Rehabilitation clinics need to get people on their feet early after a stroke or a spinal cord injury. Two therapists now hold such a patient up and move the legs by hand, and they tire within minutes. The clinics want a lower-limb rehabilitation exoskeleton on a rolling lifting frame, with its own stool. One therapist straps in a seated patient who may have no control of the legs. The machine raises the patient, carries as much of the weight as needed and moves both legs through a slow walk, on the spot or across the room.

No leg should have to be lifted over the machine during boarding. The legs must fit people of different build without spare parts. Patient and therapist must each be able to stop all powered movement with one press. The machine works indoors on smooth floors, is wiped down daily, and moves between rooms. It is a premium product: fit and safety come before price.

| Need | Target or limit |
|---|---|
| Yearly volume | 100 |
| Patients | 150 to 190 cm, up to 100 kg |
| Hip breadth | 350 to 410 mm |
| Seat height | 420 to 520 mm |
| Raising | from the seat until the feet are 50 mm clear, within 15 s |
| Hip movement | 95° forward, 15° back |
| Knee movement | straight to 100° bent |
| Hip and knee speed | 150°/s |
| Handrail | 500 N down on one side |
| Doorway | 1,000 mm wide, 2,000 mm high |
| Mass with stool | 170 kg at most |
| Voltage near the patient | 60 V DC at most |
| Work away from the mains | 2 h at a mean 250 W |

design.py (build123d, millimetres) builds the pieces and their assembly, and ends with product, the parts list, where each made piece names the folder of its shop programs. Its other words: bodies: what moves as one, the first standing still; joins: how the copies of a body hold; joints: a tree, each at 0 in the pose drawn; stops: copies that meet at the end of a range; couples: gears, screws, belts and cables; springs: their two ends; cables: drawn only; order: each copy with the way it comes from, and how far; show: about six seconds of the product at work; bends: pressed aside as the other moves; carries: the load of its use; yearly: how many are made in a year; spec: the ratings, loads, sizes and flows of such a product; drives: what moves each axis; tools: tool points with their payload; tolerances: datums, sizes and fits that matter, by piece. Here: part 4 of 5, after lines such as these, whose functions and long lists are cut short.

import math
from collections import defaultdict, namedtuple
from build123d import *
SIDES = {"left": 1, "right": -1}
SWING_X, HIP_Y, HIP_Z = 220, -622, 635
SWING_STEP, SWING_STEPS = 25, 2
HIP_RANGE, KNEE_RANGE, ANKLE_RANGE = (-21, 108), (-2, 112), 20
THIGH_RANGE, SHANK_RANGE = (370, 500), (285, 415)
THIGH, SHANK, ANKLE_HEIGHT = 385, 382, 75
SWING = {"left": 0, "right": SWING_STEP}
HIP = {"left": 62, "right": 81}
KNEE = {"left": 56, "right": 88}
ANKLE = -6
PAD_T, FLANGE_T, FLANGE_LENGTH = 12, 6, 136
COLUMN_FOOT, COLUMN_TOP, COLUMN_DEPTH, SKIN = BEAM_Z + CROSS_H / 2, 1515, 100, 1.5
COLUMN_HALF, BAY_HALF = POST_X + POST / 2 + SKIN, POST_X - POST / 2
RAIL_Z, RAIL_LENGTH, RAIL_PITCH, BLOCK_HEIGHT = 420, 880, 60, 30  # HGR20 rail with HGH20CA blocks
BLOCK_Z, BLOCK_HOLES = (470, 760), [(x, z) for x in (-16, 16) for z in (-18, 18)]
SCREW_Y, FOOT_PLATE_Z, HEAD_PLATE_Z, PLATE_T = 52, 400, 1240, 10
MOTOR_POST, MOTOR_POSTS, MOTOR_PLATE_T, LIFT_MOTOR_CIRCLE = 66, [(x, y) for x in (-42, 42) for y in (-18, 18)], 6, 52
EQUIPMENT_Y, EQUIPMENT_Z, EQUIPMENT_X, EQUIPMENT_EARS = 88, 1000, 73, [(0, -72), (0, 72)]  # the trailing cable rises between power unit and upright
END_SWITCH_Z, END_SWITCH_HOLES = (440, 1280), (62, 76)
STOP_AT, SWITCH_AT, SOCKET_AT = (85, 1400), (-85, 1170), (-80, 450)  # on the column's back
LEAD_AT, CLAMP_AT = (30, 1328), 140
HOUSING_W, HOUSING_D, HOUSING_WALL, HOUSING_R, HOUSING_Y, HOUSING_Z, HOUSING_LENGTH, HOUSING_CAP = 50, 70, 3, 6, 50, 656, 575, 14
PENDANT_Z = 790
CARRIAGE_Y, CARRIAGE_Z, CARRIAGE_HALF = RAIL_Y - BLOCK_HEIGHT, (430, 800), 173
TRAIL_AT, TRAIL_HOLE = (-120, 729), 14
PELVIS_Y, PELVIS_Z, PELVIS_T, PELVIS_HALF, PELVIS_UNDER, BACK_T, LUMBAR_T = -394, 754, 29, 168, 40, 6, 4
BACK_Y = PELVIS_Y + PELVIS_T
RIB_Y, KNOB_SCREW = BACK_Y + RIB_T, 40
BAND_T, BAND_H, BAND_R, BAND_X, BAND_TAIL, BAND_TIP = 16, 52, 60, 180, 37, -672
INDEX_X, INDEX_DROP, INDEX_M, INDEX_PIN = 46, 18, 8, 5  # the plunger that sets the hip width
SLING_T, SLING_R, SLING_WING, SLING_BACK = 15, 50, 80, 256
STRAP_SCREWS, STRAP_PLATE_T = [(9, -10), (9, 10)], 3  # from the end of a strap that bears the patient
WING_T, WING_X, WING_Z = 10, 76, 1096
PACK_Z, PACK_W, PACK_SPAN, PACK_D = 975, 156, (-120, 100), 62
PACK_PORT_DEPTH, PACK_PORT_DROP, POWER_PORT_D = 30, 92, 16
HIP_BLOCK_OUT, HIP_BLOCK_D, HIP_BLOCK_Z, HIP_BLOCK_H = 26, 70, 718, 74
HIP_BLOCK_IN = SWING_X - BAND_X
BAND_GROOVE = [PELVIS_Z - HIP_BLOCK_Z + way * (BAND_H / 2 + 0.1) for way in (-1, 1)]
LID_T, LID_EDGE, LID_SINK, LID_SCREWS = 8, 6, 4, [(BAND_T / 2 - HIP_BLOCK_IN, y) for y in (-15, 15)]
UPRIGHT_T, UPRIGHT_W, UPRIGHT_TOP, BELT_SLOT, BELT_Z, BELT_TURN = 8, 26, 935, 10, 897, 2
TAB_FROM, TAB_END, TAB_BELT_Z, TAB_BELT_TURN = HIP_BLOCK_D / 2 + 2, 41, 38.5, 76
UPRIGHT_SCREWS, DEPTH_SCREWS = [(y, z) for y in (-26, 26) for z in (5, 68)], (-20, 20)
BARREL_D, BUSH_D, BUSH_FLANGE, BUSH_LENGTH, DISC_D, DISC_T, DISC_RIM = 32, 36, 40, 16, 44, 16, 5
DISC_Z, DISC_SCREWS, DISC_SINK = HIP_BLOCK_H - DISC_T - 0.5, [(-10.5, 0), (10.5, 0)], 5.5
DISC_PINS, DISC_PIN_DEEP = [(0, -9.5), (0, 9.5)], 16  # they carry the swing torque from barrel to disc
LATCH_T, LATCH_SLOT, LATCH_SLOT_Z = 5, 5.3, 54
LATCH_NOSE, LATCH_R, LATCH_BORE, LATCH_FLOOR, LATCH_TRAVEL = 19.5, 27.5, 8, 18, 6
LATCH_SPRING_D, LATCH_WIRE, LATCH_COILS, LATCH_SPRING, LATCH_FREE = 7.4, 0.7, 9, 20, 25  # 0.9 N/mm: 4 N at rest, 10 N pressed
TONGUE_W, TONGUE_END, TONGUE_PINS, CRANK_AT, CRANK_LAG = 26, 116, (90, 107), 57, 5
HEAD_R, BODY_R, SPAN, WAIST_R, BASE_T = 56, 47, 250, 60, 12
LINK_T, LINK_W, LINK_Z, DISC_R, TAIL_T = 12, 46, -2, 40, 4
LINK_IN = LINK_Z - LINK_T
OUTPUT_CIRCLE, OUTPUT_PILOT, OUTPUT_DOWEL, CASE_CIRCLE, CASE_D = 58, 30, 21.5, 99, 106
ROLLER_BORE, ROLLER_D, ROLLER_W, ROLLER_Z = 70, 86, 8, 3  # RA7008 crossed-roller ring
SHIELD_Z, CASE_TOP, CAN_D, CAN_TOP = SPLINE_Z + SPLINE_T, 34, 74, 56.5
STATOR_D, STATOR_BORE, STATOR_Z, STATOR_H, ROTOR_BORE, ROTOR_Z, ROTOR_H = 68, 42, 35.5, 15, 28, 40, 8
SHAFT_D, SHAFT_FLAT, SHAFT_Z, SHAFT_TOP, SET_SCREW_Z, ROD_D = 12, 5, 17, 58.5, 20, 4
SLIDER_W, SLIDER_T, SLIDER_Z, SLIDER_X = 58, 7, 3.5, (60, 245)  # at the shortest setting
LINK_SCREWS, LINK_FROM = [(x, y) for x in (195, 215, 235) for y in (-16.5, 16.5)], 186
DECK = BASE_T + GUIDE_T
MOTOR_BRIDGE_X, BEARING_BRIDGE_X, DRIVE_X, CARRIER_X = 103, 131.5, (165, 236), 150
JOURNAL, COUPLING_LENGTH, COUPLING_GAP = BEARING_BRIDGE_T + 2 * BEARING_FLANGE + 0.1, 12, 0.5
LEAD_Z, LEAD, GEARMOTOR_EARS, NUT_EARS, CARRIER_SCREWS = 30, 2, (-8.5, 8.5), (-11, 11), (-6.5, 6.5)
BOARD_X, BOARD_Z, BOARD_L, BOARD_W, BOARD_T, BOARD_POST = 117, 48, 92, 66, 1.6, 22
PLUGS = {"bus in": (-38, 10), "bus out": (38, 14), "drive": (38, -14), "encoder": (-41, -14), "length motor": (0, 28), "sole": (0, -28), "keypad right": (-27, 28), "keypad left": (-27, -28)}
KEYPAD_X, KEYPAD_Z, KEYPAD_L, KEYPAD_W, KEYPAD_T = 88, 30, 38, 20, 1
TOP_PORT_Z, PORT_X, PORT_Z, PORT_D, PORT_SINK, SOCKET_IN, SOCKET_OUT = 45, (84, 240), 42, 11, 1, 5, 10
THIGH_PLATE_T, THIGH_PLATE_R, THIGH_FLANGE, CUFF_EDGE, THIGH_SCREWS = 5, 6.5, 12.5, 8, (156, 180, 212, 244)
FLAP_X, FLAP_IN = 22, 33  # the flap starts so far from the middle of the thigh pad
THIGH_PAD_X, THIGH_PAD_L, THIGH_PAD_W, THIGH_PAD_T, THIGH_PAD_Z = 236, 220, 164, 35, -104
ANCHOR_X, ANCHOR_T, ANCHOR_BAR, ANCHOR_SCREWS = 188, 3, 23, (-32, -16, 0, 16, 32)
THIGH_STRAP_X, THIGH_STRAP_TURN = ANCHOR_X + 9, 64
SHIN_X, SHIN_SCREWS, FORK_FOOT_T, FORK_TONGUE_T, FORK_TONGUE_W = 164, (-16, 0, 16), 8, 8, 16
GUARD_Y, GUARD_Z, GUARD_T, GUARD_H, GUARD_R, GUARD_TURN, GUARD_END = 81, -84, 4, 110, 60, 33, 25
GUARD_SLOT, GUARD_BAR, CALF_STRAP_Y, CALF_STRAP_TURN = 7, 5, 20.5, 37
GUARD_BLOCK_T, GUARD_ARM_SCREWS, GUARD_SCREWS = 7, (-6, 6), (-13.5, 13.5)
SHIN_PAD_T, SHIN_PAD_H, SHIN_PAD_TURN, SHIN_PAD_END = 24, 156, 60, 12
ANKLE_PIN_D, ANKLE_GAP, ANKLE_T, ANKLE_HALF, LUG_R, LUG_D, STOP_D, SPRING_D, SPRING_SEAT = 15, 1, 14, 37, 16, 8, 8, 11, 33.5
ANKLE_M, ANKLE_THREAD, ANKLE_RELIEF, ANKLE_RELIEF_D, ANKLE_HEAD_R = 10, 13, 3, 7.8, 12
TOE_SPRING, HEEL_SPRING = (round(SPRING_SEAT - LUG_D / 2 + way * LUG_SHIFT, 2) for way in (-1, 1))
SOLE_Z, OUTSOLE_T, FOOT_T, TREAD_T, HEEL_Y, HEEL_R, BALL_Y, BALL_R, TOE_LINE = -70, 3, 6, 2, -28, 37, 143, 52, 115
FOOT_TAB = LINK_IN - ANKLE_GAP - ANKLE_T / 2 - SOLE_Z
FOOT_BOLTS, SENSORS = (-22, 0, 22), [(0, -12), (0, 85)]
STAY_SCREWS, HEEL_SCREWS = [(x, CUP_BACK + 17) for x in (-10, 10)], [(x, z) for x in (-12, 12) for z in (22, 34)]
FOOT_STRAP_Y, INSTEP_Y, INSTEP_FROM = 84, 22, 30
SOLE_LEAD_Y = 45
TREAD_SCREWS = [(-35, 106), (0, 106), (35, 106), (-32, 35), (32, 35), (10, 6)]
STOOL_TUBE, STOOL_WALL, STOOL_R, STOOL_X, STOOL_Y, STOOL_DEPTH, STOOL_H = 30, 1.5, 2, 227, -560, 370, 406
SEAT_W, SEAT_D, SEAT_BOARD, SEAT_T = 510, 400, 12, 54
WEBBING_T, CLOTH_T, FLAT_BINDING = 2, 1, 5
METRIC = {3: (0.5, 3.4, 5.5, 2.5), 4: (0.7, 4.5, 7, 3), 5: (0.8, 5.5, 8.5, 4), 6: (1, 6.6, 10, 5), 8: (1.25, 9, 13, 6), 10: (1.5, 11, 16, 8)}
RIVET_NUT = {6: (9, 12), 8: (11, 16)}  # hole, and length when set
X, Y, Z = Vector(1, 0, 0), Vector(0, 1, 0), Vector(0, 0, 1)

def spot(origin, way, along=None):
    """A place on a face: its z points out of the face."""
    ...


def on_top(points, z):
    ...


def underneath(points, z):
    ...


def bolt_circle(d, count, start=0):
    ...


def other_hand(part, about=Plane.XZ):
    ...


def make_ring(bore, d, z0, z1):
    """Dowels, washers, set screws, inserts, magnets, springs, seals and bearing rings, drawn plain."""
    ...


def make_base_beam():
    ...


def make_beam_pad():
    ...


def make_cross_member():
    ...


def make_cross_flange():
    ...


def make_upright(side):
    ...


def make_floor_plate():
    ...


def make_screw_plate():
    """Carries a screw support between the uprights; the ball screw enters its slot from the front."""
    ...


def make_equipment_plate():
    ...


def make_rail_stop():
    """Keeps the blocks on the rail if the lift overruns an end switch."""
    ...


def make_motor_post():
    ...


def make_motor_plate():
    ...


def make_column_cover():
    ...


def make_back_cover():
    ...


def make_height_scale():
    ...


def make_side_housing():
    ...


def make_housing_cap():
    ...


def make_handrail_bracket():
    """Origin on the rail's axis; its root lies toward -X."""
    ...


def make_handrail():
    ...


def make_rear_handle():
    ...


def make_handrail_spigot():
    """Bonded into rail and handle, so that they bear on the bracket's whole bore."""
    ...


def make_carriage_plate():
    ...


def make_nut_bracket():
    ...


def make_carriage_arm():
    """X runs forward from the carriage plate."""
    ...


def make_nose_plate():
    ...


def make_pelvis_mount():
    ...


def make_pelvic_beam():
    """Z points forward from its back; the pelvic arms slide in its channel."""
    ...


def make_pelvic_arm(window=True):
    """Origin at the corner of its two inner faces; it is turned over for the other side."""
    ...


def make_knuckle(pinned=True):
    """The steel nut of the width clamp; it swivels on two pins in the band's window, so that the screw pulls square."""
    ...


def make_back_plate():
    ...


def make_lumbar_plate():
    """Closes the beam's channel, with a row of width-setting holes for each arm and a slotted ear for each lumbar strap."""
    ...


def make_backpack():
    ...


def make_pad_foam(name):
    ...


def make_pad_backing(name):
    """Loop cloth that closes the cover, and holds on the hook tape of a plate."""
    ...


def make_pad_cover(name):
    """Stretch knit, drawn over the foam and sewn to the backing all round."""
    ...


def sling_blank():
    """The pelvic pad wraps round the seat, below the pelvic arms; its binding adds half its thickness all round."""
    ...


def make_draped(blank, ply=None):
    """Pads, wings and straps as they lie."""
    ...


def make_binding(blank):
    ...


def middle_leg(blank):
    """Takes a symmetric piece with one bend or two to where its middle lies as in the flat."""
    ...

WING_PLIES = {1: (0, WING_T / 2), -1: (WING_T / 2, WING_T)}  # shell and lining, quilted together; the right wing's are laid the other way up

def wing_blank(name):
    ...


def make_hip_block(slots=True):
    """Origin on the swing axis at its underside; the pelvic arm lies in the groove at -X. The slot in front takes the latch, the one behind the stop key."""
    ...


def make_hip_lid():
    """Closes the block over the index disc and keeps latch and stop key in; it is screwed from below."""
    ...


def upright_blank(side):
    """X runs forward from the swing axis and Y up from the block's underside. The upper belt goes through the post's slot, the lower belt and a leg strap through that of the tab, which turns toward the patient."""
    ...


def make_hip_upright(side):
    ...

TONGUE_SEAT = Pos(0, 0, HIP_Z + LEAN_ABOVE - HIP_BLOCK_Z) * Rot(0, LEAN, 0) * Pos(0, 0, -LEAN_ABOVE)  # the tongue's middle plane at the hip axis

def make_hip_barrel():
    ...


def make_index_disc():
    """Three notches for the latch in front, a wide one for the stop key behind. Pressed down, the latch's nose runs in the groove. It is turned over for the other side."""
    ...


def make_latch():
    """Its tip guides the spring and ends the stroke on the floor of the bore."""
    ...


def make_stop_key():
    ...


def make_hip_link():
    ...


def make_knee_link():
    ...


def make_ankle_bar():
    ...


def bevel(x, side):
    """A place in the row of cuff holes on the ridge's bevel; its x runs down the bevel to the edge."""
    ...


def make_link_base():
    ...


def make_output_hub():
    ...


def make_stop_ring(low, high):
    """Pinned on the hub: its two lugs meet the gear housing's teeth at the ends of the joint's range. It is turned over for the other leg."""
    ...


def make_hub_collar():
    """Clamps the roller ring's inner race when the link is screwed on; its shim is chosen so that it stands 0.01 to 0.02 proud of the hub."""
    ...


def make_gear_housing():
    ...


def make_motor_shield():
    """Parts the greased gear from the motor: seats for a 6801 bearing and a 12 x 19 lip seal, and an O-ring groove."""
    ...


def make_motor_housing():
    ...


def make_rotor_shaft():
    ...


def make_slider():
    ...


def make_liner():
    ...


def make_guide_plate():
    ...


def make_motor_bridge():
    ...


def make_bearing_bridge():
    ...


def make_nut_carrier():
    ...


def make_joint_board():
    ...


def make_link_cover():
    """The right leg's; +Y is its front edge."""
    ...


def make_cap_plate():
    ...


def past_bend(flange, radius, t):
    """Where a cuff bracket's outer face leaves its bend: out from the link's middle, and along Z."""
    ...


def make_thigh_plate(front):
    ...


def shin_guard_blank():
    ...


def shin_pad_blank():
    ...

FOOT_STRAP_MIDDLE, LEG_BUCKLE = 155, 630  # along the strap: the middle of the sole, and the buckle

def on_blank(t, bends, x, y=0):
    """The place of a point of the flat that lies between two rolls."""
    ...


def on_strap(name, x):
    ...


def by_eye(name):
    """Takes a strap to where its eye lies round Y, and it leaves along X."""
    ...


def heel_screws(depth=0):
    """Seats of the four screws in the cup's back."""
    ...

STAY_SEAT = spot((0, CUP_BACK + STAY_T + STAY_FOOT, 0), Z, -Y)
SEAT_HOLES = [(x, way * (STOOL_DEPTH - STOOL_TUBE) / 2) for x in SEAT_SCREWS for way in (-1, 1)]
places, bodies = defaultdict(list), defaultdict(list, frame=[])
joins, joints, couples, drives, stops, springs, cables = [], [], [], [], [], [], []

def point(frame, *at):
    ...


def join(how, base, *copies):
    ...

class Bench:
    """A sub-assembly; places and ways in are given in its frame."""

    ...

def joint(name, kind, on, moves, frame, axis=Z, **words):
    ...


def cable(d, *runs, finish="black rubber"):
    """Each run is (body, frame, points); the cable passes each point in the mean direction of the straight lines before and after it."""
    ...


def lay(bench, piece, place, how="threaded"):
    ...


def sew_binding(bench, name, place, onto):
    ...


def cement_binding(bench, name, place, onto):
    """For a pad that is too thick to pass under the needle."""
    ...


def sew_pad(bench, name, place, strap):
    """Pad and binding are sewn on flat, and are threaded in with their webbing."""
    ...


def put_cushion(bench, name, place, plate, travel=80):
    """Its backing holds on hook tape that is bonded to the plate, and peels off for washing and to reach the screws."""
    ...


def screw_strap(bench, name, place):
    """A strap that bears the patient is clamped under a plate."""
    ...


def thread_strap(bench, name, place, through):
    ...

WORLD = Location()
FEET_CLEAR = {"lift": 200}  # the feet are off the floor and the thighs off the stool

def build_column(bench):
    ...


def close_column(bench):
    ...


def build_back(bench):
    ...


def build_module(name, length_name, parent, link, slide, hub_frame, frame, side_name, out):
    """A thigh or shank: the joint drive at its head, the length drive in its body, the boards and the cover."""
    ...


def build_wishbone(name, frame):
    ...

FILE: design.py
def build_shin_guard(name, frame, front):
    bench = Bench(f"{name} shin guard", f"{name} shank", frame * spot((SHIN_X, front * GUARD_Y, GUARD_Z), front * Y, Z))
    bench.put("Guard block")
    guard = bench.put("Shin guard", Pos(0, 0, -GUARD_T) * middle_leg(shin_guard_blank()), -Z)
    bench.screw("Button screw M4x10", underneath([(0, y) for y in GUARD_SCREWS], -GUARD_T - 0.12))
    seat = Pos(0, 0, -GUARD_T - SHIN_PAD_T) * middle_leg(shin_pad_blank())
    pad = bench.put("Shin pad", seat, -Z)
    join("glue", guard, pad)  # on bonded hook tape
    cement_binding(bench, "Shin pad", seat, pad)
    return bench, guard


def thread_calf_straps(bench, name, frame, guard, front):
    """Two straps are looped side by side through the guard's outer slot."""
    bar = frame * Pos(0, 0, -GUARD_T - GUARD_R) * Rot(0, GUARD_TURN, 0) * Pos(GUARD_END - GUARD_BAR / 2, 0, GUARD_R + GUARD_T / 2) * Rot(0, CALF_STRAP_TURN, 0)
    for level, way in (("upper", -front), ("lower", front)):
        strap = f"Calf strap {name} {level}"
        thread_strap(bench, strap, bar * Pos(0, way * CALF_STRAP_Y) * by_eye(strap), guard)


def build_foot(name, bar_frame, front):
    """Ankle bar, sprung ankle and footplate."""
    bar, foot, frame = f"{name} ankle bar", f"{name} foot", bar_frame * Rot(0, 0, front * ANKLE)
    face, top = LINK_IN - ANKLE_GAP, OUTSOLE_T + FOOT_T
    sole = Bench(f"{name} sole", foot, frame * spot((ANKLE_HEIGHT, 0, SOLE_Z), -X, front * Z))
    plate = sole.put(f"Foot plate {name}", Pos(0, 0, OUTSOLE_T))
    bracket = sole.put("Ankle bracket", sole.frame.inverse() * frame * Pos(0, 0, face))
    sole.screw("Button screw M5x12", underneath([(front * FOOT_TAB, y) for y in FOOT_BOLTS], OUTSOLE_T))
    sole.put("Heel stay", Pos(0, 0, OUTSOLE_T) * STAY_SEAT, -Z)
    sole.screw("Button screw M3x6", underneath(STAY_SCREWS, OUTSOLE_T))
    # The foot strap goes right under the plate and carries its own ring; the instep strap is screwed into its recess
    strap = f"Foot strap {name}"
    band = Bench(strap.lower(), foot, sole.frame * spot((0, FOOT_STRAP_Y, OUTSOLE_T), Z, -front * X) * on_strap(strap, FOOT_STRAP_MIDDLE).inverse())
    ring, webbing = band.put("Strap ring", by_eye(strap).inverse() * Pos(-1, 0) * Rot(0, 0, 180)), lay(band, strap, Location())
    join("tie", ring, webbing)
    sew_pad(band, strap, Location(), webbing)
    seat = on_strap(strap, 0) * Pos(0, 0, WEBBING_T)
    pad = lay(band, "Ring pad", seat)
    join("sew", webbing, pad)
    sew_binding(band, "Ring pad", seat, pad)
    sole.take(band, -Z, 160)
    join("glue", plate, webbing)
    strap = f"Instep strap {name}"
    seat = spot((front * INSTEP_FROM, INSTEP_Y, OUTSOLE_T), Z, -front * X)
    webbing = lay(sole, strap, seat)
    sole.screw("Button screw M4x6", [seat * s for s in underneath(STRAP_SCREWS, 0)])
    sew_pad(sole, strap, seat, webbing)
    either_way = lambda z, t: spot((0, 0, z + t / 2), front * Z, front * X) * Pos(0, 0, -t / 2)
    outsole = sole.put("Outsole", either_way(0, OUTSOLE_T), -Z)
    join("glue", plate, outsole, *sole.put_all("Sole sensor", on_top(SENSORS, top - 1)))
    join("glue", plate, sole.put("Tread", either_way(top, TREAD_T)))
    join("glue", outsole, sole.put("Toe cap", Pos(0, 0, OUTSOLE_T)))
    sole.screw("Button screw M3x6", on_top([(front * x, y) for x, y in TREAD_SCREWS], top + TREAD_T))
    sole.put("Heel cup", Pos(0, 0, top))
    sole.screw("Button screw M3x6", [Pos(0, 0, top) * s for s in heel_screws()])
    bench = Bench(f"{name} foot", bar, bar_frame)
    link = bench.put("Ankle bar")
    pin = bench.put("Dowel 8x18", Pos(-LUG_R, 0, LINK_Z - 18), -Z)
    join("press", link, pin, bench.put("Dowel 8x22", Pos(LUG_R, 0, LINK_IN - ANKLE_GAP - SPRING_D), -Z), bench.put("Ankle bush", spot((0, 0, LINK_IN), -Z), -Z))
    for piece, way, length in (("Toe spring", front, TOE_SPRING), ("Heel spring", -front, HEEL_SPRING)):
        seat = frame * spot((LUG_R, way * SPRING_SEAT, face - SPRING_D / 2 - 0.4), -way * Y)
        copy = sole.put(piece, sole.frame.inverse() * seat, front * X)
        springs.append({"copy": copy, "from": [foot, point(seat, 0, 0, 0)], "to": [bar, point(seat, 0, 0, length)]})
    bench.take(sole, -Z)
    bench.put("Ankle pin", Pos(0, 0, face), body=foot)
    ends = [way * ANKLE_RANGE - ANKLE for way in (-1, 1)]
    joint(f"{name} ankle", "hinge", bar, foot, frame * Pos(0, 0, LINK_Z - LINK_T / 2), front * Z, range=ends, after=FEET_CLEAR)
    stops.extend({"joint": f"{name} ankle", "at": end, "between": [bracket, pin]} for end in ends)
    return bench, sole.frame


def build_leg(main, name, side):
    front, arm, hip_link = -side, f"{name} pelvic arm", f"{name} hip link"
    thigh, knee_link, shank, bar = (f"{name} {link}" for link in ("thigh", "knee link", "shank", "ankle bar"))
    axis = Pos(side * SWING_X, HIP_Y, HIP_BLOCK_Z)
    block_frame, swung = axis * spot((0, 0, 0), Z, side * X), Rot(0, 0, side * SWING[name])
    hip_frame = block_frame * swung * TONGUE_SEAT * spot((-LINK_T / 2, 0, 0), X, -Z)
    thigh_frame = hip_frame * Rot(0, 0, front * HIP[name])
    to_knee = Pos(THIGH, 0, 0)
    shank_frame = thigh_frame * to_knee * Rot(0, 0, -front * KNEE[name])
    thigh_out, shank_out = THIGH - THIGH_RANGE[0], SHANK - SHANK_RANGE[0]

    # Hip block with the bushes of the swing axis
    holder = Bench(f"{name} hip block", arm, block_frame)
    hip_block = holder.put("Hip block")
    join("press", hip_block, holder.put("Swing bush", Pos(0, 0, DISC_Z - 2)), holder.put("Swing bush", spot((0, 0, 2), -Z), -Z))

    swing_range = [-SWING[name], SWING_STEP * SWING_STEPS - SWING[name]]
    joint(f"{name} latch", "slide", arm, f"{name} latch", axis * Pos(0, -LATCH_R, LATCH_SLOT_Z), -Z, range=[0, LATCH_TRAVEL])
    joint(f"{name} hip swing", "hinge", arm, hip_link, axis * Pos(0, 0, DISC_Z / 2), side * Z, range=swing_range, after={f"{name} latch": LATCH_TRAVEL, **FEET_CLEAR})
    swing_joint = joints[-1]
    joint(f"{name} hip", "hinge", hip_link, thigh, thigh_frame * Pos(0, 0, ROLLER_Z), front * Z, range=[a - HIP[name] for a in HIP_RANGE])
    joint(f"{name} thigh length", "slide", thigh, knee_link, thigh_frame * Pos(SPAN / 2, 0, SLIDER_Z), X, range=[a - THIGH for a in THIGH_RANGE])
    joint(f"{name} knee", "hinge", knee_link, shank, shank_frame * Pos(0, 0, ROLLER_Z), -front * Z, range=[a - KNEE[name] for a in KNEE_RANGE])
    joint(f"{name} shank length", "slide", shank, bar, shank_frame * Pos(SPAN / 2, 0, SLIDER_Z), X, range=[a - SHANK for a in SHANK_RANGE])

    # Shank with foot and shin guard
    lower = build_module(f"{name} knee", f"{name} shank length", knee_link, shank, bar, thigh_frame * to_knee, shank_frame, name, shank_out)
    foot, sole_frame = build_foot(name, shank_frame * Pos(SHANK, 0, 0), front)
    lower.take(foot, -Z)
    lower.screw("Cap screw M5x16", underneath([(x + shank_out, y) for x, y in LINK_SCREWS], LINK_IN), 5.5, bar)
    seat = bevel(SHIN_X, front)
    lower.take(build_wishbone(name, shank_frame * seat), seat.z_axis.direction)
    lower.screw("Button screw M4x14", [seat * Pos(0, y, FORK_FOOT_T) for y in SHIN_SCREWS])
    cuff, guard = build_shin_guard(name, shank_frame, front)
    lower.take(cuff, -Z)
    seat = shank_frame.inverse() * cuff.frame
    lower.screw("Button screw M4x14", [seat * Pos(x, 0, GUARD_BLOCK_T + FORK_TONGUE_T) for x in GUARD_ARM_SCREWS])

    # Thigh with hip link, knee link and cuff
    leg = build_module(f"{name} hip", f"{name} thigh length", hip_link, thigh, knee_link, hip_frame, thigh_frame, name, thigh_out)
    hanger = Bench(f"{name} hip link", hip_link, hip_frame)
    barrel = hanger.put("Hip barrel", hip_frame.inverse() * block_frame * swung)
    join("press", barrel, *hanger.screw("Dowel 6x28", [hip_frame.inverse() * block_frame * swung * s for s in on_top(DISC_PINS, DISC_Z)], DISC_PIN_DEEP))
    hanger.put("Hip link", way=X)
    join("press", barrel, *hanger.put_all("Dowel 6x28", [Pos(-r, 0, LINK_T / 2 - 14) for r in TONGUE_PINS]))
    leg.take(hanger, -Z)
    flange = underneath(bolt_circle(OUTPUT_CIRCLE, 6), LINK_IN)
    leg.screw("Cap screw M5x16", [thigh_frame.inverse() * hip_frame * s for s in flange], 5.5, hip_link)
    leg.put("Knee link", to_knee, -Z, body=knee_link)
    leg.screw("Cap screw M5x16", underneath([(x + thigh_out, y) for x, y in LINK_SCREWS], LINK_IN), 5.5, knee_link)
    leg.take(lower, Z, 220)
    leg.screw("Cap screw M5x16", [to_knee * s for s in flange], 5.5, knee_link)
    seat = bevel(ANCHOR_X, front)
    anchor = leg.put("Strap anchor", seat, seat.z_axis.direction)
    leg.screw("Button screw M4x8", [seat * Pos(0, y, ANCHOR_T) for y in ANCHOR_SCREWS])
    rear = bevel(THIGH_PAD_X, -front)
    plate = leg.put(f"Thigh plate {name}", rear, rear.z_axis.direction, 40)
    leg.screw("Button screw M4x10", [bevel(x, -front) * Pos(0, 0, THIGH_PLATE_T) for x in THIGH_SCREWS], travel=80)
    behind = past_bend(THIGH_FLANGE, THIGH_PLATE_R, THIGH_PLATE_T)[0]
    put_cushion(leg, "Thigh pad", spot((THIGH_PAD_X, -front * (behind - THIGH_PLATE_T), THIGH_PAD_Z), front * Y, X), plate, 130)

    # The barrel goes up into the block, and the index disc holds it there
    whole = Bench(f"{name} leg", arm)
    whole.take(holder)
    whole.take(leg, -Z, 90)
    disc = whole.put("Index disc", axis * swung * spot((0, 0, DISC_Z + DISC_T / 2), side * Z, side * X), body=hip_link)
    whole.screw("Cap screw M5x20", [axis * swung * s for s in on_top(DISC_SCREWS, DISC_Z + DISC_T)], DISC_SINK, hip_link)
    seat = axis * Pos(0, -LATCH_R, LATCH_FLOOR)
    springs.append({"copy": whole.put("Latch spring", seat), "from": [arm, point(seat, 0, 0, 0)], "to": [f"{name} latch", point(seat, 0, 0, LATCH_SPRING)]})
    latch, key = whole.put("Latch", axis * spot((0, 0, 0), -X, -Y), body=f"{name} latch"), whole.put("Stop key", axis * spot((0, 0, 0), X, Y))
    lid = whole.put("Hip lid", block_frame * Pos(0, 0, HIP_BLOCK_H))
    whole.screw("Cap screw M3x12", [block_frame * s for s in underneath(LID_SCREWS, BAND_GROOVE[1])], LID_SINK, travel=85)
    swing_joint["holds_by"] = [latch, disc]
    stops.extend({"joint": f"{name} latch", "at": end, "between": [latch, other]} for end, other in ((0, lid), (LATCH_TRAVEL, hip_block)))
    stops.extend({"joint": f"{name} hip swing", "at": end, "between": [disc, key]} for end in swing_range)

    # The leg slides onto the pelvic arm from the front, and the upright closes the groove
    main.take(whole, -Y)
    upright_seat = spot((side * (BAND_X - UPRIGHT_T / 2) + UPRIGHT_T / 2, HIP_Y, HIP_BLOCK_Z), -X, -Y)
    upright = main.put(f"Hip upright {name}", upright_seat, -side * X, body=arm)
    inside = -HIP_BLOCK_IN - UPRIGHT_T
    main.screw("Button screw M4x16", [block_frame * spot((inside, y, z), -X) for y, z in UPRIGHT_SCREWS], body=arm)
    main.screw("Button screw M5x16", [block_frame * spot((inside, y, PELVIS_Z - HIP_BLOCK_Z), -X) for y in DEPTH_SCREWS], body=arm)

    # Straps go on last
    hips, upper, below = Bench("hip straps", arm), Bench("thigh straps", thigh, thigh_frame), Bench("calf straps", shank)
    hips.steps = upper.steps = below.steps = main.steps
    thread_calf_straps(below, name, cuff.frame, guard, front)
    strap = f"Thigh strap {name}"
    thread_strap(upper, strap, bevel(THIGH_STRAP_X, front) * Pos(ANCHOR_BAR - 0.4, 0, ANCHOR_T / 2) * Rot(0, THIGH_STRAP_TURN, 0) * by_eye(strap), anchor)
    screw_strap(upper, f"Thigh flap {name}", spot((THIGH_PAD_X + FLAP_X, -front * behind, THIGH_PAD_Z - FLAP_IN), -front * Y, -Z))
    if side < 0:
        post = spot((side * (BAND_X - UPRIGHT_T / 2), HIP_Y + (UPRIGHT_W + BELT_SLOT) / 4, BELT_Z), X, Y) * Rot(0, BELT_TURN, 0)
        tab = upright_seat * on_blank(*upright_blank(side)[1:], TAB_FROM + TAB_END - UPRIGHT_T / 2, TAB_BELT_Z) * Pos(0, 0, UPRIGHT_T / 2) * Rot(180, TAB_BELT_TURN, 0)
        for belt, bar_place in (("Waist belt upper", post), ("Waist belt lower", tab)):
            thread_strap(hips, belt, bar_place * by_eye(belt), upright)
    wire_leg(name, side, thigh_frame, shank_frame, sole_frame)


def build_stool():
    bench, half = Bench("stool", "stool", Pos(0, STOOL_Y, 0)), STOOL_TUBE / 2
    tops = []
    for side in (-1, 1):
        x = side * STOOL_X
        if side > 0:
            rails = bench.put_all("Stool cross rail", [Pos(0, way * (STOOL_DEPTH / 2 - half), STOOL_H - half) for way in (-1, 1)], X)
        tops.append(bench.put("Stool side rail", spot((x, 0, STOOL_H - half), Y, Z), side * X))
        legs = bench.put_all("Stool leg", [spot((x, way * (STOOL_DEPTH / 2 - half), STOOL_H / 2), Z, way * Y) for way in (-1, 1)], side * X)
        runner = bench.put("Stool side rail", spot((x, 0, half), Y, -Z), side * X)
        for leg in legs:
            join("weld", leg, tops[-1], runner)  # TIG, ground flush
    for top in tops:
        join("weld", top, *rails)
    board = bench.put("Seat board", Pos(0, 0, STOOL_H))
    bench.screw("Seat screw", underneath(SEAT_HOLES, STOOL_H - STOOL_WALL), travel=60)
    join("glue", board, bench.put("Seat cushion", Pos(0, 0, STOOL_H + SEAT_BOARD)))
    joint("stool", "slide", "frame", "stool", bench.frame, Y, range=[0, 340], loose=True)  # it stands free on the floor and is drawn back by hand
    return bench


def plug(name, d):
    x, y = PLUGS[name]
    return BOARD_X + x, y, BOARD_Z + BOARD_T + d / 2


def wire_module(link, frame, front):
    """The looms under a cover."""
    rear, near, far = -front, *PORT_X
    wall = rear * (BODY_R - PORT_SINK - SOCKET_IN)
    loom = lambda d, *points: cable(d, (link, frame, points))
    if "thigh" in link:
        loom(3, (PORT_SINK + SOCKET_IN - HEAD_R, 0, TOP_PORT_Z), (-43.5, 3, 45), (-39.5, 12, 45), (-30, 31, 45), (0, 44, 45), (31, 33, 47), (55, 15, 51), plug("bus in", 3))
        loom(3, plug("bus out", 3), (180, 14, 51), (212, rear * 18, 47), (234, rear * 28, 43), (far, wall, PORT_Z))
    else:
        bight = [(75, 29, 42), (60, 30, 43), (46, 27, 46), (46, 13, 50), (59, 10, 51)] if rear > 0 else [(75, -28, 42), (60, -20, 48), (52, -4, 51), (61, 9, 51)]
        loom(3, (near, wall, PORT_Z), *bight, plug("bus in", 3))
        loom(2, plug("sole", 2), (119, -35, 51), (130, -39, 49), (175, -36, 47), (212, -14, 46), (234, rear * 26, 43), (far, wall, PORT_Z))
    loom(3, plug("drive", 3), (176, -17, 51), (191, -24, 45), (196, -28, DECK + 19))
    loom(3.5, (DRIVE_X[0] + 7, -30, 29), (150, -31, 30), (100, -31, 30), (70, -23, 37), (55, -6, 44), (44, 0, TOP_PORT_Z), (STATOR_D / 2, 0, TOP_PORT_Z))
    loom(2, (21, 0, CAN_TOP + 2), (38, -5, CAN_TOP + 2), (60, -14, 56), plug("encoder", 2))
    loom(2, (18.5, -10, CAN_TOP + 2), (30, -16, CAN_TOP + 2), (40, -23, 51), (52, -30, 38), (70, -31, 34), (100, -31, 34.5), (150, -31, 34.5), (DRIVE_X[0] + 7, -30, 32.5))
    loom(2, (61, 12.5, LEAD_Z), (67, 22, 30), (90, 31, 33), (108, 39, 41), (116, 37, 50), plug("length motor", 2))
    loom(1, (KEYPAD_X, front * (BODY_R - KEYPAD_T), KEYPAD_Z), (KEYPAD_X, front * 42, 30.5), (89, front * 38, 37), (90, front * 38, 46), (90, front * 34, 50.5),
         plug("keypad right" if front > 0 else "keypad left", 1))


def wire_leg(name, side, thigh_frame, shank_frame, sole_frame):
    thigh, shank, front, (near, far) = f"{name} thigh", f"{name} shank", -side, PORT_X
    edge, head = side * (BODY_R - PORT_SINK + SOCKET_OUT), PORT_SINK - HEAD_R - SOCKET_OUT
    start = (side * (PACK_W / 2 + SOCKET_OUT), BACK_Y + BACK_T + PACK_PORT_DEPTH, PACK_Z - PACK_PORT_DROP)
    bow = [(108, -328, 868), (124, -326, 818), (170, -324, 782), (262, -385, 742), (292, -450, 706)] if side > 0 else [(-108, -329, 868), (-122, -326, 818), (-172, -310, 780), (-220, -350, 690), (-214, -440, 655)]
    cable(9, ("carriage", WORLD, [start, *bow[:3]]), (f"{name} pelvic arm", WORLD, bow[3:]), (thigh, thigh_frame, [(head - 35, 0, TOP_PORT_Z), (head, 0, TOP_PORT_Z)]))
    cable(7, (thigh, thigh_frame, [(far, edge, PORT_Z), (far, side * 90, 30), (far, side * 112, -35), (far + 25, side * 135, -112)]),
          (shank, shank_frame, [(near + 35, side * 112, -95), (near + 18, side * 108, -15), (near, side * 88, 32), (near, edge, PORT_Z)]))
    level = OUTSOLE_T + FOOT_T - 0.5
    for k, (_, y) in enumerate(SENSORS):
        way, lane = math.copysign(1, y - SOLE_LEAD_Y), SOLE_LEAD_Y + 2 * k - 1
        cable(0.8, (shank, shank_frame, [(far, edge, PORT_Z), (far + 8, side * 66, 30), (far + 45, side * 52, 8)]),
              (f"{name} ankle bar", shank_frame, [(SHANK - 44, side * 37, 4), (SHANK - 24, side * 16, 3), (SHANK - 10, front * 12, 3)]),
              (f"{name} foot", sole_frame, [(front * 76, lane - 10, 30), (front * 66, lane, level + 1), (front * 55, lane, level), (front * 30, lane, level), (front * 5, lane, level),
                                            (0, lane + way * 5, level), (0, y - way * 9, level)]))

def wire_column():
    """The looms in the column, the pendant's lead and the trailing cable."""
    top, bottom, head, battery = EQUIPMENT_Z + 64, EQUIPMENT_Z - 64, HEAD_PLATE_Z + PLATE_T / 2, COLUMN_FOOT + FLANGE_T + 200
    behind = COLUMN_DEPTH + SKIN - 36
    loom = lambda d, *points: cable(d, ("frame", WORLD, points))
    loom(6, (-74, 58, battery), (-74, 58, 420), (-55, 36, 600), (-52, 33, 930), (-54, 33, 1080), (-72, 32, 1145), (-84, 48, 1168), (SWITCH_AT[0], behind, SWITCH_AT[1]))
    loom(6, (SWITCH_AT[0], 74, SWITCH_AT[1] - 11), (-85, 72, 1110), (-85, 70, top))
    loom(4, (SOCKET_AT[0], 72, SOCKET_AT[1] - 11), (-84, 67, 405), (-86, 64, battery))
    loom(4, (STOP_AT[0], 75, STOP_AT[1] - 11), (78, 70, 1300), (75, 69, head), (62, 80, 1180), (0, 90, 1130), (-50, 82, 1098), (-56, 80, top))
    loom(6, (-70, 68, top), (-55, 70, 1095), (0, 74, 1106), (55, 72, 1095), (70, 70, top))
    loom(7, (86, 64, top), (86, 58, 1180), (85, 56, head), (78, 48, 1340), (68, 48, 1425), (52, 52, 1450), (30, SCREW_Y, 1456))
    loom(4, (78, 62, top), (76, 57, 1180), (75, 55, head), (68, 40, 1340), (64, 38, 1450), (50, 44, 1482), (30, 46, 1487))
    loom(3, (BAY_HALF - 4, 50, END_SWITCH_Z[0] + 8), (112, 60, 520), (100, 70, 880), (100, 70, bottom))
    loom(3, (BAY_HALF - 8, 50, END_SWITCH_Z[1]), (96, 58, 1274), (87, 68, head), (92, 72, 1190), (100, 72, top))
    cable(5, ("frame", WORLD, [(-104, 58, top), (-103, 52, 1170), (-84, 58, head), (-96, 36, 1305), (-118, *LEAD_AT), (-CLAMP_AT, *LEAD_AT), (-COLUMN_HALF, *LEAD_AT), (-196, 32, 1324), (-228, 55, 1276),
                               (-271, 60, 1164), (-362, 60, 1003), (-384, 60, 940), (-378, 60, 840), (-330, 56, 705), (-262, 52, 675), (-238, HOUSING_Y, PENDANT_Z - 65)]), finish="white plastic")
    x, z = TRAIL_AT
    cable(9, ("frame", WORLD, [(-62, 70, bottom), (-58, 78, 800), (-54, 80, 560), (-85, 74, 505), (-116, 68, 560)]),
          ("carriage", WORLD, [(-116, 68, z - 50), (-119, 42, z - 3), (x, CARRIAGE_Y, z), (x, -5, z), (-112, -40, z + 10), (-85, -110, 765), (-45, -200, 850), (-30, -250, PACK_Z - PACK_PORT_DROP - 3),
                               (-30, BACK_Y + BACK_T + PACK_D + SOCKET_OUT, PACK_Z - PACK_PORT_DROP)]))


robot = Bench("robot", "frame")
build_column(robot)
close_column(robot)
build_back(robot)
for leg_name, leg_side in SIDES.items():
    build_leg(robot, leg_name, leg_side)
robot.take(build_stool(), Y, 340)
wire_column()

STEEL, STAINLESS, ALLOY, STRONG_ALLOY, SHEET_ALLOY = "mild steel S235", "stainless steel 304", "aluminium 6061-T6", "aluminium 7075-T6", "aluminium 5052-H32"
TOUGH_STEEL = "alloy steel 42CrMo4"  # bought hardened and tempered
WHITE, RED, SILVER, BLACK_ALLOY, CLOTH = "#ecebe6 paint", "#b92b20 plastic", "aluminium", "black anodised aluminium", "#141418 fabric"
RIGID_CASTOR, SWIVEL_CASTOR = "rigid castor 75 mm, 120 kg", "swivel castor 75 mm with brake, 120 kg"
LINEAR_GUIDE, BALL_SCREW = "linear guide HGR20 with HGH20CA blocks", "ball screw SFU2005 with nut and FK15, FF15 bearing supports"
LIFT_MOTOR = "servo gearmotor 48 V 200 W, 5:1, with encoder and spring-applied brake"
ROLLER_RING, REDUCER = "sealed crossed-roller bearing RA7008 70 x 86 x 8", "strain wave reducer set, flat size 25, 100:1"
JOINT_MOTOR, GEARMOTOR = "frameless brushless motor 68 x 15, 48 V 220 W", "geared DC motor 25 mm, 12 V 10 W, 120 rpm, with Hall sensor"
CAM_BUCKLE = "cam buckle for 38 mm webbing, 4 kN, with sewn fixed end"
LEAD_SCREW, PLUNGER = "lead screw Tr10x2 with bronze nut", "spring index plunger M8, long neck, hardened pin 5"


def made(material, finish, **words):
    return {"material": material, "finish": finish, **words}


def bought(name, finish, grams, material="steel", **words):
    return {"bought": name, "finish": finish, "material": material, "grams": grams, **words}


def fastener(name):
    """Screws are of class 10.9; they, the set screws, thrust nuts and ankle pins go in with thread locker."""
    return {"bought": name, "finish": "zinc steel"}


def binding(t, grams):
    return bought(f"foam-backed binding tape for a {t} mm edge, off the roll", CLOTH, grams, material="fabric")


def threads(m, depth, spots, male=False):
    return [{"male": male, "d": m, "pitch": METRIC[m][0], "from": point(s, 0, 0, 0), "to": point(s, 0, 0, -depth)} for s in spots]


EQUIPMENT_THREADS = threads(4, 6, underneath(EQUIPMENT_EARS, 0))
PIECES = {
    "Base beam": made(STEEL, WHITE),
    "Beam pad": made(STEEL, WHITE),
    "Cross member": made(STEEL, WHITE),
    "Cross flange": made(STEEL, WHITE),
    "Upright left": made(STEEL, WHITE),
    "Upright right": made(STEEL, WHITE),
    "Floor plate": made(STEEL, WHITE),
    "Screw plate": made(STEEL, WHITE),
    "Equipment plate": made(STEEL, WHITE),
    "Motor post": made(ALLOY, SILVER),
    "Motor plate": made(STEEL, "zinc steel"),
    "Column cover": made("steel DC01", WHITE),
    "Back cover": made("steel DC01", WHITE, inside="#55565a paint"),
    "Height scale": made(SHEET_ALLOY, SILVER),
    "Side housing left": made(STEEL, WHITE),
    "Side housing right": made(STEEL, WHITE),
    "Housing cap": made("PA12", WHITE),
    "Handrail bracket": made(ALLOY, SILVER),
    "Handrail": made(STAINLESS, "stainless steel"),  # cold-drawn tube that yields at 350 MPa or more
    "Rear handle": made(STAINLESS, "stainless steel"),
    "Handrail spigot": made(STAINLESS, "stainless steel"),
    "Rail stop": made(STEEL, "zinc steel"),
    "Carriage plate": made(STEEL, "dark grey paint"),
    "Nut bracket": made(ALLOY, SILVER),
    "Carriage arm": made(ALLOY, BLACK_ALLOY),
    "Nose plate": made(STEEL, "black paint"),
    "Pelvis mount": made(ALLOY, SILVER),
    "Pelvic beam": made(STRONG_ALLOY, SILVER),
    "Pelvic arm": made(STRONG_ALLOY, SILVER),
    "Knuckle": made(STAINLESS, "stainless steel"),
    "Back plate": made(ALLOY, SILVER),
    "Lumbar plate": made(ALLOY, SILVER),
    "Backpack": made("PA12", WHITE),
    "Back pad": made("foam", "dark grey foam"),
    "Back pad cover": made("fabric", CLOTH),
    "Back pad backing": made("fabric", CLOTH),
    "Lumbar pad": made("foam", "dark grey foam"),
    "Lumbar pad cover": made("fabric", CLOTH),
    "Lumbar pad backing": made("fabric", CLOTH),
    "Pelvic pad": made("fabric", CLOTH),
    "Pelvic pad binding": binding(SLING_T, 18),
    "Harness wing left": made("fabric", CLOTH),
    "Harness wing left lining": made("fabric", CLOTH),
    "Harness wing left binding": binding(WING_T, 14),
    "Harness wing right": made("fabric", CLOTH),
    "Harness wing right lining": made("fabric", CLOTH),
    "Harness wing right binding": binding(WING_T, 14),
    "Hip block": made(STRONG_ALLOY, SILVER),
    "Hip lid": made(ALLOY, SILVER),
    "Latch": made(TOUGH_STEEL, "steel"),
    "Stop key": made(STAINLESS, "stainless steel"),
    "Latch spring": made("spring steel", "blackened steel"),
    "Hip upright left": made(SHEET_ALLOY, SILVER),
    "Hip upright right": made(SHEET_ALLOY, SILVER),
    "Hip barrel": made(STRONG_ALLOY, SILVER),
    "Index disc": made(TOUGH_STEEL, "steel"),
    "Hip link": made(STRONG_ALLOY, SILVER),
    "Knee link": made(STRONG_ALLOY, SILVER),
    "Ankle bar": made(STRONG_ALLOY, SILVER),
    "Link base": made(STRONG_ALLOY, SILVER),
    "Output hub": made(STRONG_ALLOY, SILVER),
    "Hip stop ring": made("steel C45", "blackened steel"),
    "Knee stop ring": made("steel C45", "blackened steel"),
    "Hub collar": made(ALLOY, SILVER),
    "Gear housing": made(STRONG_ALLOY, SILVER),
    "Motor shield": made(ALLOY, SILVER),
    "Motor housing": made(ALLOY, SILVER),
    "Rotor shaft": made(TOUGH_STEEL, "blackened steel"),
    "Slider": made(STRONG_ALLOY, SILVER),
    "Liner": made("acetal (POM)", "white plastic"),
    "Guide plate": made(ALLOY, SILVER),
    "Motor bridge": made(ALLOY, SILVER),
    "Bearing bridge": made(ALLOY, SILVER),
    "Nut carrier": made(STRONG_ALLOY, SILVER),
    "Joint board": made("FR4", "green plastic"),
    "Link cover left": made("ABS V0", RED),
    "Link cover right": made("ABS V0", RED),
    "Cap plate": made(SHEET_ALLOY, SILVER),
    "Thigh plate left": made(SHEET_ALLOY, BLACK_ALLOY),
    "Thigh plate right": made(SHEET_ALLOY, BLACK_ALLOY),
    "Thigh pad": made("foam", "dark grey foam"),
    "Thigh pad cover": made("fabric", CLOTH),
    "Thigh pad backing": made("fabric", CLOTH),
    "Strap anchor": made(STAINLESS, "stainless steel"),
    "Strap plate": made(STAINLESS, "stainless steel"),
    "Fork foot": made(STAINLESS, "stainless steel"),
    "Fork prong": made(STAINLESS, "stainless steel"),  # cold-drawn rod
    "Fork tongue": made(STAINLESS, "stainless steel"),
    "Guard block": made(ALLOY, SILVER),
    "Shin guard": made(SHEET_ALLOY, SILVER),
    "Shin pad": made("fabric", CLOTH),
    "Shin pad binding": binding(SHIN_PAD_T, 12),
    "Ankle bracket": made(STRONG_ALLOY, SILVER, threads=threads(ANKLE_M, ANKLE_T, [Location()])),
    "Ankle pin": made(TOUGH_STEEL, "blackened steel", threads=threads(ANKLE_M, ANKLE_THREAD - ANKLE_RELIEF, [Pos(0, 0, -ANKLE_RELIEF)], male=True)),
    "Toe spring": made("spring steel", "blackened steel"),
    "Heel spring": made("spring steel", "blackened steel"),
    "Foot plate left": made(STRONG_ALLOY, BLACK_ALLOY),
    "Foot plate right": made(STRONG_ALLOY, BLACK_ALLOY),
    "Outsole": made("rubber", "black rubber"),
    "Tread": made("rubber", "black rubber"),
    "Toe cap": made("rubber", "black rubber"),
    "Heel cup": made("PA12", "black plastic"),
    "Heel stay": made("steel DC01", "black paint"),
    "Stool leg": made(STAINLESS, "stainless steel"),
    "Stool side rail": made(STAINLESS, "stainless steel"),
    "Stool cross rail": made(STAINLESS, "stainless steel"),
    "Seat board": made("plywood", "#6b7478 paint"),
    "Seat cushion": made("foam", "#6b7478 fabric"),
    "Ring pad": made("fabric", CLOTH),
    "Ring pad binding": binding(4, 2),
    "Chest strap": made("fabric", CLOTH),
    "Lumbar strap left": made("fabric", CLOTH),
    "Lumbar strap right": made("fabric", CLOTH),
    "Waist belt upper": made("fabric", CLOTH),
    "Waist belt upper pad": made("fabric", CLOTH),
    "Waist belt upper binding": binding(5, 11),
    "Waist belt lower": made("fabric", CLOTH),
    "Waist belt lower pad": made("fabric", CLOTH),
    "Waist belt lower binding": binding(5, 11),
    "Shoulder strap left": made("fabric", CLOTH),
    "Shoulder strap left pad": made("fabric", CLOTH),
    "Shoulder strap left binding": binding(5, 5),
    "Shoulder strap right": made("fabric", CLOTH),
    "Shoulder strap right pad": made("fabric", CLOTH),
    "Shoulder strap right binding": binding(5, 5),
    "Leg strap": made("fabric", CLOTH),
    "Leg strap pad": made("fabric", CLOTH),
    "Leg strap binding": binding(4, 6),
    "Thigh strap left": made("fabric", CLOTH),
    "Thigh strap left pad": made("fabric", CLOTH),
    "Thigh strap left binding": binding(5, 9),
    "Thigh strap right": made("fabric", CLOTH),
    "Thigh strap right pad": made("fabric", CLOTH),
    "Thigh strap right binding": binding(5, 9),
    "Thigh flap left": made("fabric", CLOTH),
    "Thigh flap left pad": made("fabric", CLOTH),
    "Thigh flap left binding": binding(5, 7),
    "Thigh flap right": made("fabric", CLOTH),
    "Thigh flap right pad": made("fabric", CLOTH),
    "Thigh flap right binding": binding(5, 7),
    "Foot strap left": made("fabric", CLOTH),
    "Foot strap left pad": made("fabric", CLOTH),
    "Foot strap left binding": binding(4, 4),
    "Foot strap right": made("fabric", CLOTH),
    "Foot strap right pad": made("fabric", CLOTH),
    "Foot strap right binding": binding(4, 4),
    "Instep strap left": made("fabric", CLOTH),
    "Instep strap left pad": made("fabric", CLOTH),
    "Instep strap left binding": binding(3, 3),
    "Instep strap right": made("fabric", CLOTH),
    "Instep strap right pad": made("fabric", CLOTH),
    "Instep strap right binding": binding(3, 3),
    "Calf strap left upper": made("fabric", CLOTH),
    "Calf strap left upper pad": made("fabric", CLOTH),
    "Calf strap left upper binding": binding(4, 5),
    "Calf strap left lower": made("fabric", CLOTH),
    "Calf strap left lower pad": made("fabric", CLOTH),
    "Calf strap left lower binding": binding(4, 5),
    "Calf strap right upper": made("fabric", CLOTH),
    "Calf strap right upper pad": made("fabric", CLOTH),
    "Calf strap right upper binding": binding(4, 5),
    "Calf strap right lower": made("fabric", CLOTH),
    "Calf strap right lower pad": made("fabric", CLOTH),
    "Calf strap right lower binding": binding(4, 5),
    "Beam plug": bought("ribbed tube insert 70 x 70 x 3", "black plastic", 35, material="HDPE"),
    "Front castor fork": bought(RIGID_CASTOR, "black paint", 380),
    "Front wheel": bought(RIGID_CASTOR, "dark grey plastic", 130, material="PA6"),
    "Castor plate": bought(SWIVEL_CASTOR, "zinc steel", 200),
    "Castor fork": bought(SWIVEL_CASTOR, "zinc steel", 300),
    "Rear wheel": bought(SWIVEL_CASTOR, "dark grey plastic", 130, material="PA6"),
    "Rail": bought(LINEAR_GUIDE, "steel", 1945),
    "Rail block": bought(LINEAR_GUIDE, "steel", 300, threads=threads(5, 6, [spot((x, -BLOCK_HEIGHT, z), -Y) for x, z in BLOCK_HOLES])),
    "Ball screw": bought(BALL_SCREW, "steel", 2000),
    "Ball nut": bought(BALL_SCREW, "steel", 330),
    "Fixed support": bought(BALL_SCREW, "blackened steel", 380),
    "Floating support": bought(BALL_SCREW, "blackened steel", 200),
    "Lift coupling": bought("clamp coupling 30 x 34, bores 12 and 14", SILVER, 55, material=ALLOY),
    "Lift motor": bought(LIFT_MOTOR, "black paint", 2200, threads=threads(5, 12, underneath(bolt_circle(LIFT_MOTOR_CIRCLE, 4, 45), 0))),
    "Lift motor shaft": bought(LIFT_MOTOR, "steel", 60),
    "Battery": bought("lithium battery pack 48 V 12 Ah, 40 A, with protection board, fuse and thermistor", "blue plastic", 4200, material="ABS V0"),
    "Lift driver": bought("CAN servo driver 48 V 15 A with brake output", "black paint", 350, material=ALLOY, threads=EQUIPMENT_THREADS),
    "Power unit": bought("power distribution unit 48 V 40 A with fuses and two-channel stop relay", "grey paint", 450, material=ALLOY, threads=EQUIPMENT_THREADS),
    "End switch": bought("inductive proximity sensor 10-60 V, range 5 mm", "black plastic", 20, material="PBT-GF30"),
    "Stop button": bought("emergency stop button 22 mm, two NC contacts, with clamp ring", "red plastic", 60, material="PC"),
    "Main switch": bought("main switch 60 V 40 A, 22 mm, with clamp ring", "black plastic", 60, material="PC"),
    "Charge socket": bought("charge socket 60 V 5 A with cap and clamp ring", "black plastic", 25, material="PC"),
    "Pendant": bought("hand pendant with lift keys and stop button", "white plastic", 140, material="ABS"),
    "Pendant magnet": {"bought": "MAGNET 20x3"},
    "Socket": bought("keyed circular connector, 8 poles, 15 A, with plug and clamp ring", "black plastic", 8, material="PBT-GF30"),
    "Sole socket": bought("keyed circular connector, 5 poles, 2 A, with plug and clamp ring", "black plastic", 8, material="PBT-GF30"),  # it takes no bus plug, nor a bus socket its plug
    "Power socket": bought("keyed circular connector, 8 poles, 30 A, with plug and clamp ring", "black plastic", 16, material="PBT-GF30"),
    "Port plug": bought("snap-in hole plug 11", "black plastic", 0.25, material="PA6"),
    "Hole plug": bought("snap-in hole plug 15", "white plastic", 0.4, material="PA6"),
    "Rivet nut M6": bought("knurled flush rivet nut M6", "zinc steel", 3, threads=threads(6, RIVET_NUT[6][1], [Location()])),
    "Rivet nut M8": bought("knurled flush rivet nut M8", "zinc steel", 6, threads=threads(8, RIVET_NUT[8][1], [Location()])),
    "Grommet": bought("push-in cable grommet with strain relief, 5 x 11", "black rubber", 1, material="rubber"),
    "Trailing cable grommet": bought("push-in cable grommet with strain relief, 9 x 14", "black rubber", 2, material="rubber"),
    "Cable clamp": bought("self-adhesive cable clamp 5", "white plastic", 3, material="PA6"),
    "Hook knob": bought("knob 18 with M6 stud", "black plastic", 6, threads=threads(6, 12, [Location()], male=True)),
    "Grip": bought("foam grip 30 x 45, closed end", "#2e2f31 rubber", 45, material="foam"),
    "Handle sleeve": bought("foam grip 30 x 40, closed end", "#2e2f31 rubber", 25, material="foam"),
    "Controller": bought("embedded controller 48 V 15 W with CAN, inertial sensor and radio", "black paint", 550, material=ALLOY),
    "Star knob": bought("star knob 32 with steel hub and M8 x 40 clamp screw", "black plastic", 38, threads=threads(8, KNOB_SCREW, [Location()], male=True)),
    "Swing bush": bought("flanged polymer bush 32 x 36 x 16", "dark grey plastic", 6, material="acetal (POM)"),
    "Width plunger body": bought(PLUNGER, "stainless steel", 13, threads=threads(INDEX_M, BAND_T, [Pos(0, 0, BAND_T)], male=True)),
    "Width plunger pin": bought(PLUNGER, "blackened steel", 11),
    "Roller ring inner": bought(ROLLER_RING, "steel", 48),
    "Roller ring outer": bought(ROLLER_RING, "steel", 52),
    "Flexspline": bought(REDUCER, "steel", 45),
    "Circular spline": bought(REDUCER, "steel", 125),
    "Wave generator": bought(REDUCER, "steel", 80, threads=threads(4, 5, [spot((11, 0, SET_SCREW_Z - SHAFT_Z), X)])),
    "Stator": bought(JOINT_MOTOR, "copper", 190),
    "Rotor": bought(JOINT_MOTOR, "steel", 42),
    "Rotor bearing inner": {"bought": "BEARING 6801"},
    "Rotor bearing outer": {"bought": "BEARING 6801"},
    "Lip seal": bought("shaft lip seal 12 x 19 x 3", "black rubber", 1, material="rubber NBR"),
    "Shield O-ring": {"bought": "ORING 82x1.5"},
    "Bearing shim": bought("shim ring 70.2 x 76 x 0.2, from a set in steps of 0.01", "stainless steel", 1, material=STAINLESS),
    "Felt ring": bought("felt sealing ring 4 x 10 x 3.5", "grey fabric", 0.1, material="felt"),
    "Code ring": bought("magnetic code ring 10 x 18", "dark grey plastic", 2),
    "Output magnet": {"bought": "MAGNET 4x2"},
    "Encoder": bought("dual magnetic encoder head 3.3 V: incremental on the ring, absolute on the axis", "black plastic", 14, material="PBT-GF30"),
    "Servo drive": bought("miniature CAN servo drive 48 V, 10 A, 20 A peak, with safe torque off", "black paint", 45, material=ALLOY),
    "Gearmotor": bought(GEARMOTOR, "steel", 100, threads=threads(3, 5, on_top([(x, 0) for x in GEARMOTOR_EARS], 0))),
    "Gearmotor shaft": bought(GEARMOTOR, "steel", 2),
    "Lead screw": bought(LEAD_SCREW, "steel", 80, threads=threads(5, 6.3, [Pos(0, 0, -JOURNAL)], male=True)),
    "Lead nut": bought(LEAD_SCREW, "bronze", 20, material="phosphor bronze"),
    "Screw coupling": bought("clamp coupling 12 x 12, bores 4", SILVER, 4, material=ALLOY),
    "Thrust bush": bought("flanged steel-backed PTFE bush 6 x 8 x 4", "steel", 1),
    "Keypad": bought("membrane keypad, two keys", "grey plastic", 2, material="PET"),
    "Insert": {"bought": "INSERT M3x4"},
    "Ankle bush": bought("flanged steel-backed PTFE bush 15 x 17 x 12", "steel", 6),
    "Sole sensor": bought("force-sensing resistor 18 mm with load puck", "black plastic", 1, material="PET"),
    "Strap ring": bought("welded strap ring 50 mm", "blackened steel", 8),
    "Buckle": bought(CAM_BUCKLE, "black paint", 60, material="zinc"),
    "Buckle tab": bought(CAM_BUCKLE, CLOTH, 4, material="fabric"),
    "Washer M5": fastener("ISO7089 M5"),
    "Nut M5": fastener("ISO4032 M5"),
    "Seat screw": {"bought": "TAPPING 4.2x13"},
    "Button screw M3x6": fastener("ISO7380 M3x6"),
    "Button screw M4x6": fastener("ISO7380 M4x6"),
    "Button screw M4x8": fastener("ISO7380 M4x8"),
    "Button screw M4x10": fastener("ISO7380 M4x10"),
    "Button screw M4x14": fastener("ISO7380 M4x14"),
    "Button screw M4x16": fastener("ISO7380 M4x16"),
    "Button screw M4x18": fastener("ISO7380 M4x18"),
    "Button screw M5x12": fastener("ISO7380 M5x12"),
    "Button screw M5x16": fastener("ISO7380 M5x16"),
    "Cap screw M3x6": fastener("ISO4762 M3x6"),
    "Cap screw M3x8": fastener("ISO4762 M3x8"),
    "Cap screw M3x10": fastener("ISO4762 M3x10"),
    "Cap screw M3x12": fastener("ISO4762 M3x12"),
    "Cap screw M3x16": fastener("ISO4762 M3x16"),
    "Cap screw M4x8": fastener("ISO4762 M4x8"),
    "Cap screw M4x10": fastener("ISO4762 M4x10"),
    "Cap screw M4x12": fastener("ISO4762 M4x12"),
    "Cap screw M4x20": fastener("ISO4762 M4x20"),
    "Cap screw M5x10": fastener("ISO4762 M5x10"),
    "Cap screw M5x16": fastener("ISO4762 M5x16"),
    "Cap screw M5x20": fastener("ISO4762 M5x20"),
    "Cap screw M6x16": fastener("ISO4762 M6x16"),
    "Cap screw M6x20": fastener("ISO4762 M6x20"),
    "Cap screw M6x80": fastener("ISO4762 M6x80"),
    "Cap screw M8x20": fastener("ISO4762 M8x20"),
    "Cap screw M8x25": fastener("ISO4762 M8x25"),
    "Cap screw M8x90": fastener("ISO4762 M8x90"),
    "Cap screw M10x16": fastener("ISO4762 M10x16"),
    "Countersunk screw M3x8": fastener("ISO10642 M3x8"),
    "Countersunk screw M3x10": fastener("ISO10642 M3x10"),
    "Countersunk screw M4x12": fastener("ISO10642 M4x12"),
    "Countersunk screw M4x16": fastener("ISO10642 M4x16"),
    "Dowel 4x12": {"bought": "ISO2338 4x12"},
    "Dowel 4x50": {"bought": "ISO2338 4x50"},
    "Dowel 6x18": {"bought": "ISO2338 6x18"},
    "Dowel 6x28": {"bought": "ISO2338 6x28"},
    "Dowel 8x18": {"bought": "ISO2338 8x18"},
    "Dowel 8x22": {"bought": "ISO2338 8x22"},
    "Set screw M4x5": {"bought": "ISO4026 M4x5"},
    "Set screw M6x12": {"bought": "ISO4026 M6x12"},
}
for piece_name, entry in PIECES.items():
    if "bought" not in entry:
        entry["folder"] = piece_name.lower().replace(" ", "_")


def copies(name, part):
    return [place * part for place in places[name]]


if __name__ == "__main__":
    assembly = Compound(children=[
        *copies("Base beam", make_base_beam()),  # Base beam
        *copies("Beam pad", make_beam_pad()),  # Beam pad
        *copies("Cross member", make_cross_member()),  # Cross member
        *copies("Cross flange", make_cross_flange()),  # Cross flange
        *copies("Upright left", make_upright(1)),  # Upright left
        *copies("Upright right", make_upright(-1)),  # Upright right
        *copies("Floor plate", make_floor_plate()),  # Floor plate
        *copies("Screw plate", make_screw_plate()),  # Screw plate
        *copies("Equipment plate", make_equipment_plate()),  # Equipment plate
        *copies("Motor post", make_motor_post()),  # Motor post
        *copies("Motor plate", make_motor_plate()),  # Motor plate
        *copies("Column cover", make_column_cover()),  # Column cover
        *copies("Back cover", make_back_cover()),  # Back cover
        *copies("Height scale", make_height_scale()),  # Height scale
        *copies("Side housing left", make_side_housing()),  # Side housing left
        *copies("Side housing right", other_hand(make_side_housing(), Plane.YZ)),  # Side housing right
        *copies("Housing cap", make_housing_cap()),  # Housing cap
        *copies("Handrail bracket", make_handrail_bracket()),  # Handrail bracket
        *copies("Handrail", make_handrail()),  # Handrail
        *copies("Rear handle", make_rear_handle()),  # Rear handle
        *copies("Handrail spigot", make_handrail_spigot()),  # Handrail spigot
        *copies("Rail stop", make_rail_stop()),  # Rail stop
        *copies("Carriage plate", make_carriage_plate()),  # Carriage plate
        *copies("Nut bracket", make_nut_bracket()),  # Nut bracket
        *copies("Carriage arm", make_carriage_arm()),  # Carriage arm
        *copies("Nose plate", make_nose_plate()),  # Nose plate
        *copies("Pelvis mount", make_pelvis_mount()),  # Pelvis mount
        *copies("Pelvic beam", make_pelvic_beam()),  # Pelvic beam
        *copies("Pelvic arm", make_pelvic_arm()),  # Pelvic arm
        *copies("Knuckle", make_knuckle()),  # Knuckle
        *copies("Back plate", make_back_plate()),  # Back plate
        *copies("Lumbar plate", make_lumbar_plate()),  # Lumbar plate
        *copies("Backpack", make_backpack()),  # Backpack
        *copies("Back pad", make_pad_foam("Back pad")),  # Back pad
        *copies("Back pad cover", make_pad_cover("Back pad")),  # Back pad cover
        *copies("Back pad backing", make_pad_backing("Back pad")),  # Back pad backing
        *copies("Lumbar pad", make_pad_foam("Lumbar pad")),  # Lumbar pad
        *copies("Lumbar pad cover", make_pad_cover("Lumbar pad")),  # Lumbar pad cover
        *copies("Lumbar pad backing", make_pad_backing("Lumbar pad")),  # Lumbar pad backing
        *copies("Pelvic pad", make_draped(sling_blank())),  # Pelvic pad
        *copies("Pelvic pad binding", make_binding(sling_blank())),  # Pelvic pad binding
        *copies("Harness wing left", make_draped(wing_blank("left"), WING_PLIES[1])),  # Harness wing left
        *copies("Harness wing left lining", make_draped(wing_blank("left"), WING_PLIES[-1])),  # Harness wing left lining
        *copies("Harness wing left binding", make_binding(wing_blank("left"))),  # Harness wing left binding
        *copies("Harness wing right", make_draped(wing_blank("right"), WING_PLIES[-1])),  # Harness wing right
        *copies("Harness wing right lining", make_draped(wing_blank("right"), WING_PLIES[1])),  # Harness wing right lining
        *copies("Harness wing right binding", make_binding(wing_blank("right"))),  # Harness wing right binding
        *copies("Hip block", make_hip_block()),  # Hip block
        *copies("Hip lid", make_hip_lid()),  # Hip lid
        *copies("Latch", make_latch()),  # Latch
        *copies("Stop key", make_stop_key()),  # Stop key
        *copies("Latch spring", make_ring(LATCH_SPRING_D - 2 * LATCH_WIRE, LATCH_SPRING_D, 0, LATCH_SPRING)),  # Latch spring
        *copies("Hip upright left", make_hip_upright(1)),  # Hip upright left
        *copies("Hip upright right", make_hip_upright(-1)),  # Hip upright right
        *copies("Hip barrel", make_hip_barrel()),  # Hip barrel
        *copies("Index disc", make_index_disc()),  # Index disc
        *copies("Hip link", make_hip_link()),  # Hip link
        *copies("Knee link", make_knee_link()),  # Knee link
        *copies("Ankle bar", make_ankle_bar()),  # Ankle bar
        *copies("Link base", make_link_base()),  # Link base
        *copies("Output hub", make_output_hub()),  # Output hub
        *copies("Hip stop ring", make_stop_ring(*HIP_RANGE)),  # Hip stop ring
        *copies("Knee stop ring", make_stop_ring(*KNEE_RANGE)),  # Knee stop ring
        *copies("Hub collar", make_hub_collar()),  # Hub collar
        *copies("Gear housing", make_gear_housing()),  # Gear housing
        *copies("Motor shield", make_motor_shield()),  # Motor shield
        *copies("Motor housing", make_motor_housing()),  # Motor housing
        *copies("Rotor shaft", make_rotor_shaft()),  # Rotor shaft
        *copies("Slider", make_slider()),  # Slider
        *copies("Liner", make_liner()),  # Liner
        *copies("Guide plate", make_guide_plate()),  # Guide plate
        *copies("Motor bridge", make_motor_bridge()),  # Motor bridge
        *copies("Bearing bridge", make_bearing_bridge()),  # Bearing bridge
        *copies("Nut carrier", make_nut_carrier()),  # Nut carrier
        *copies("Joint board", make_joint_board()),  # Joint board
        *copies("Link cover left", other_hand(make_link_cover())),  # Link cover left
        *copies("Link cover right", make_link_cover()),  # Link cover right
        *copies("Cap plate", make_cap_plate()),  # Cap plate
        *copies("Thigh plate left", make_thigh_plate(-1)),  # Thigh plate left
        *copies("Thigh plate right", make_thigh_plate(1)),  # Thigh plate right
        *copies("Thigh pad", make_pad_foam("Thigh pad")),  # Thigh pad
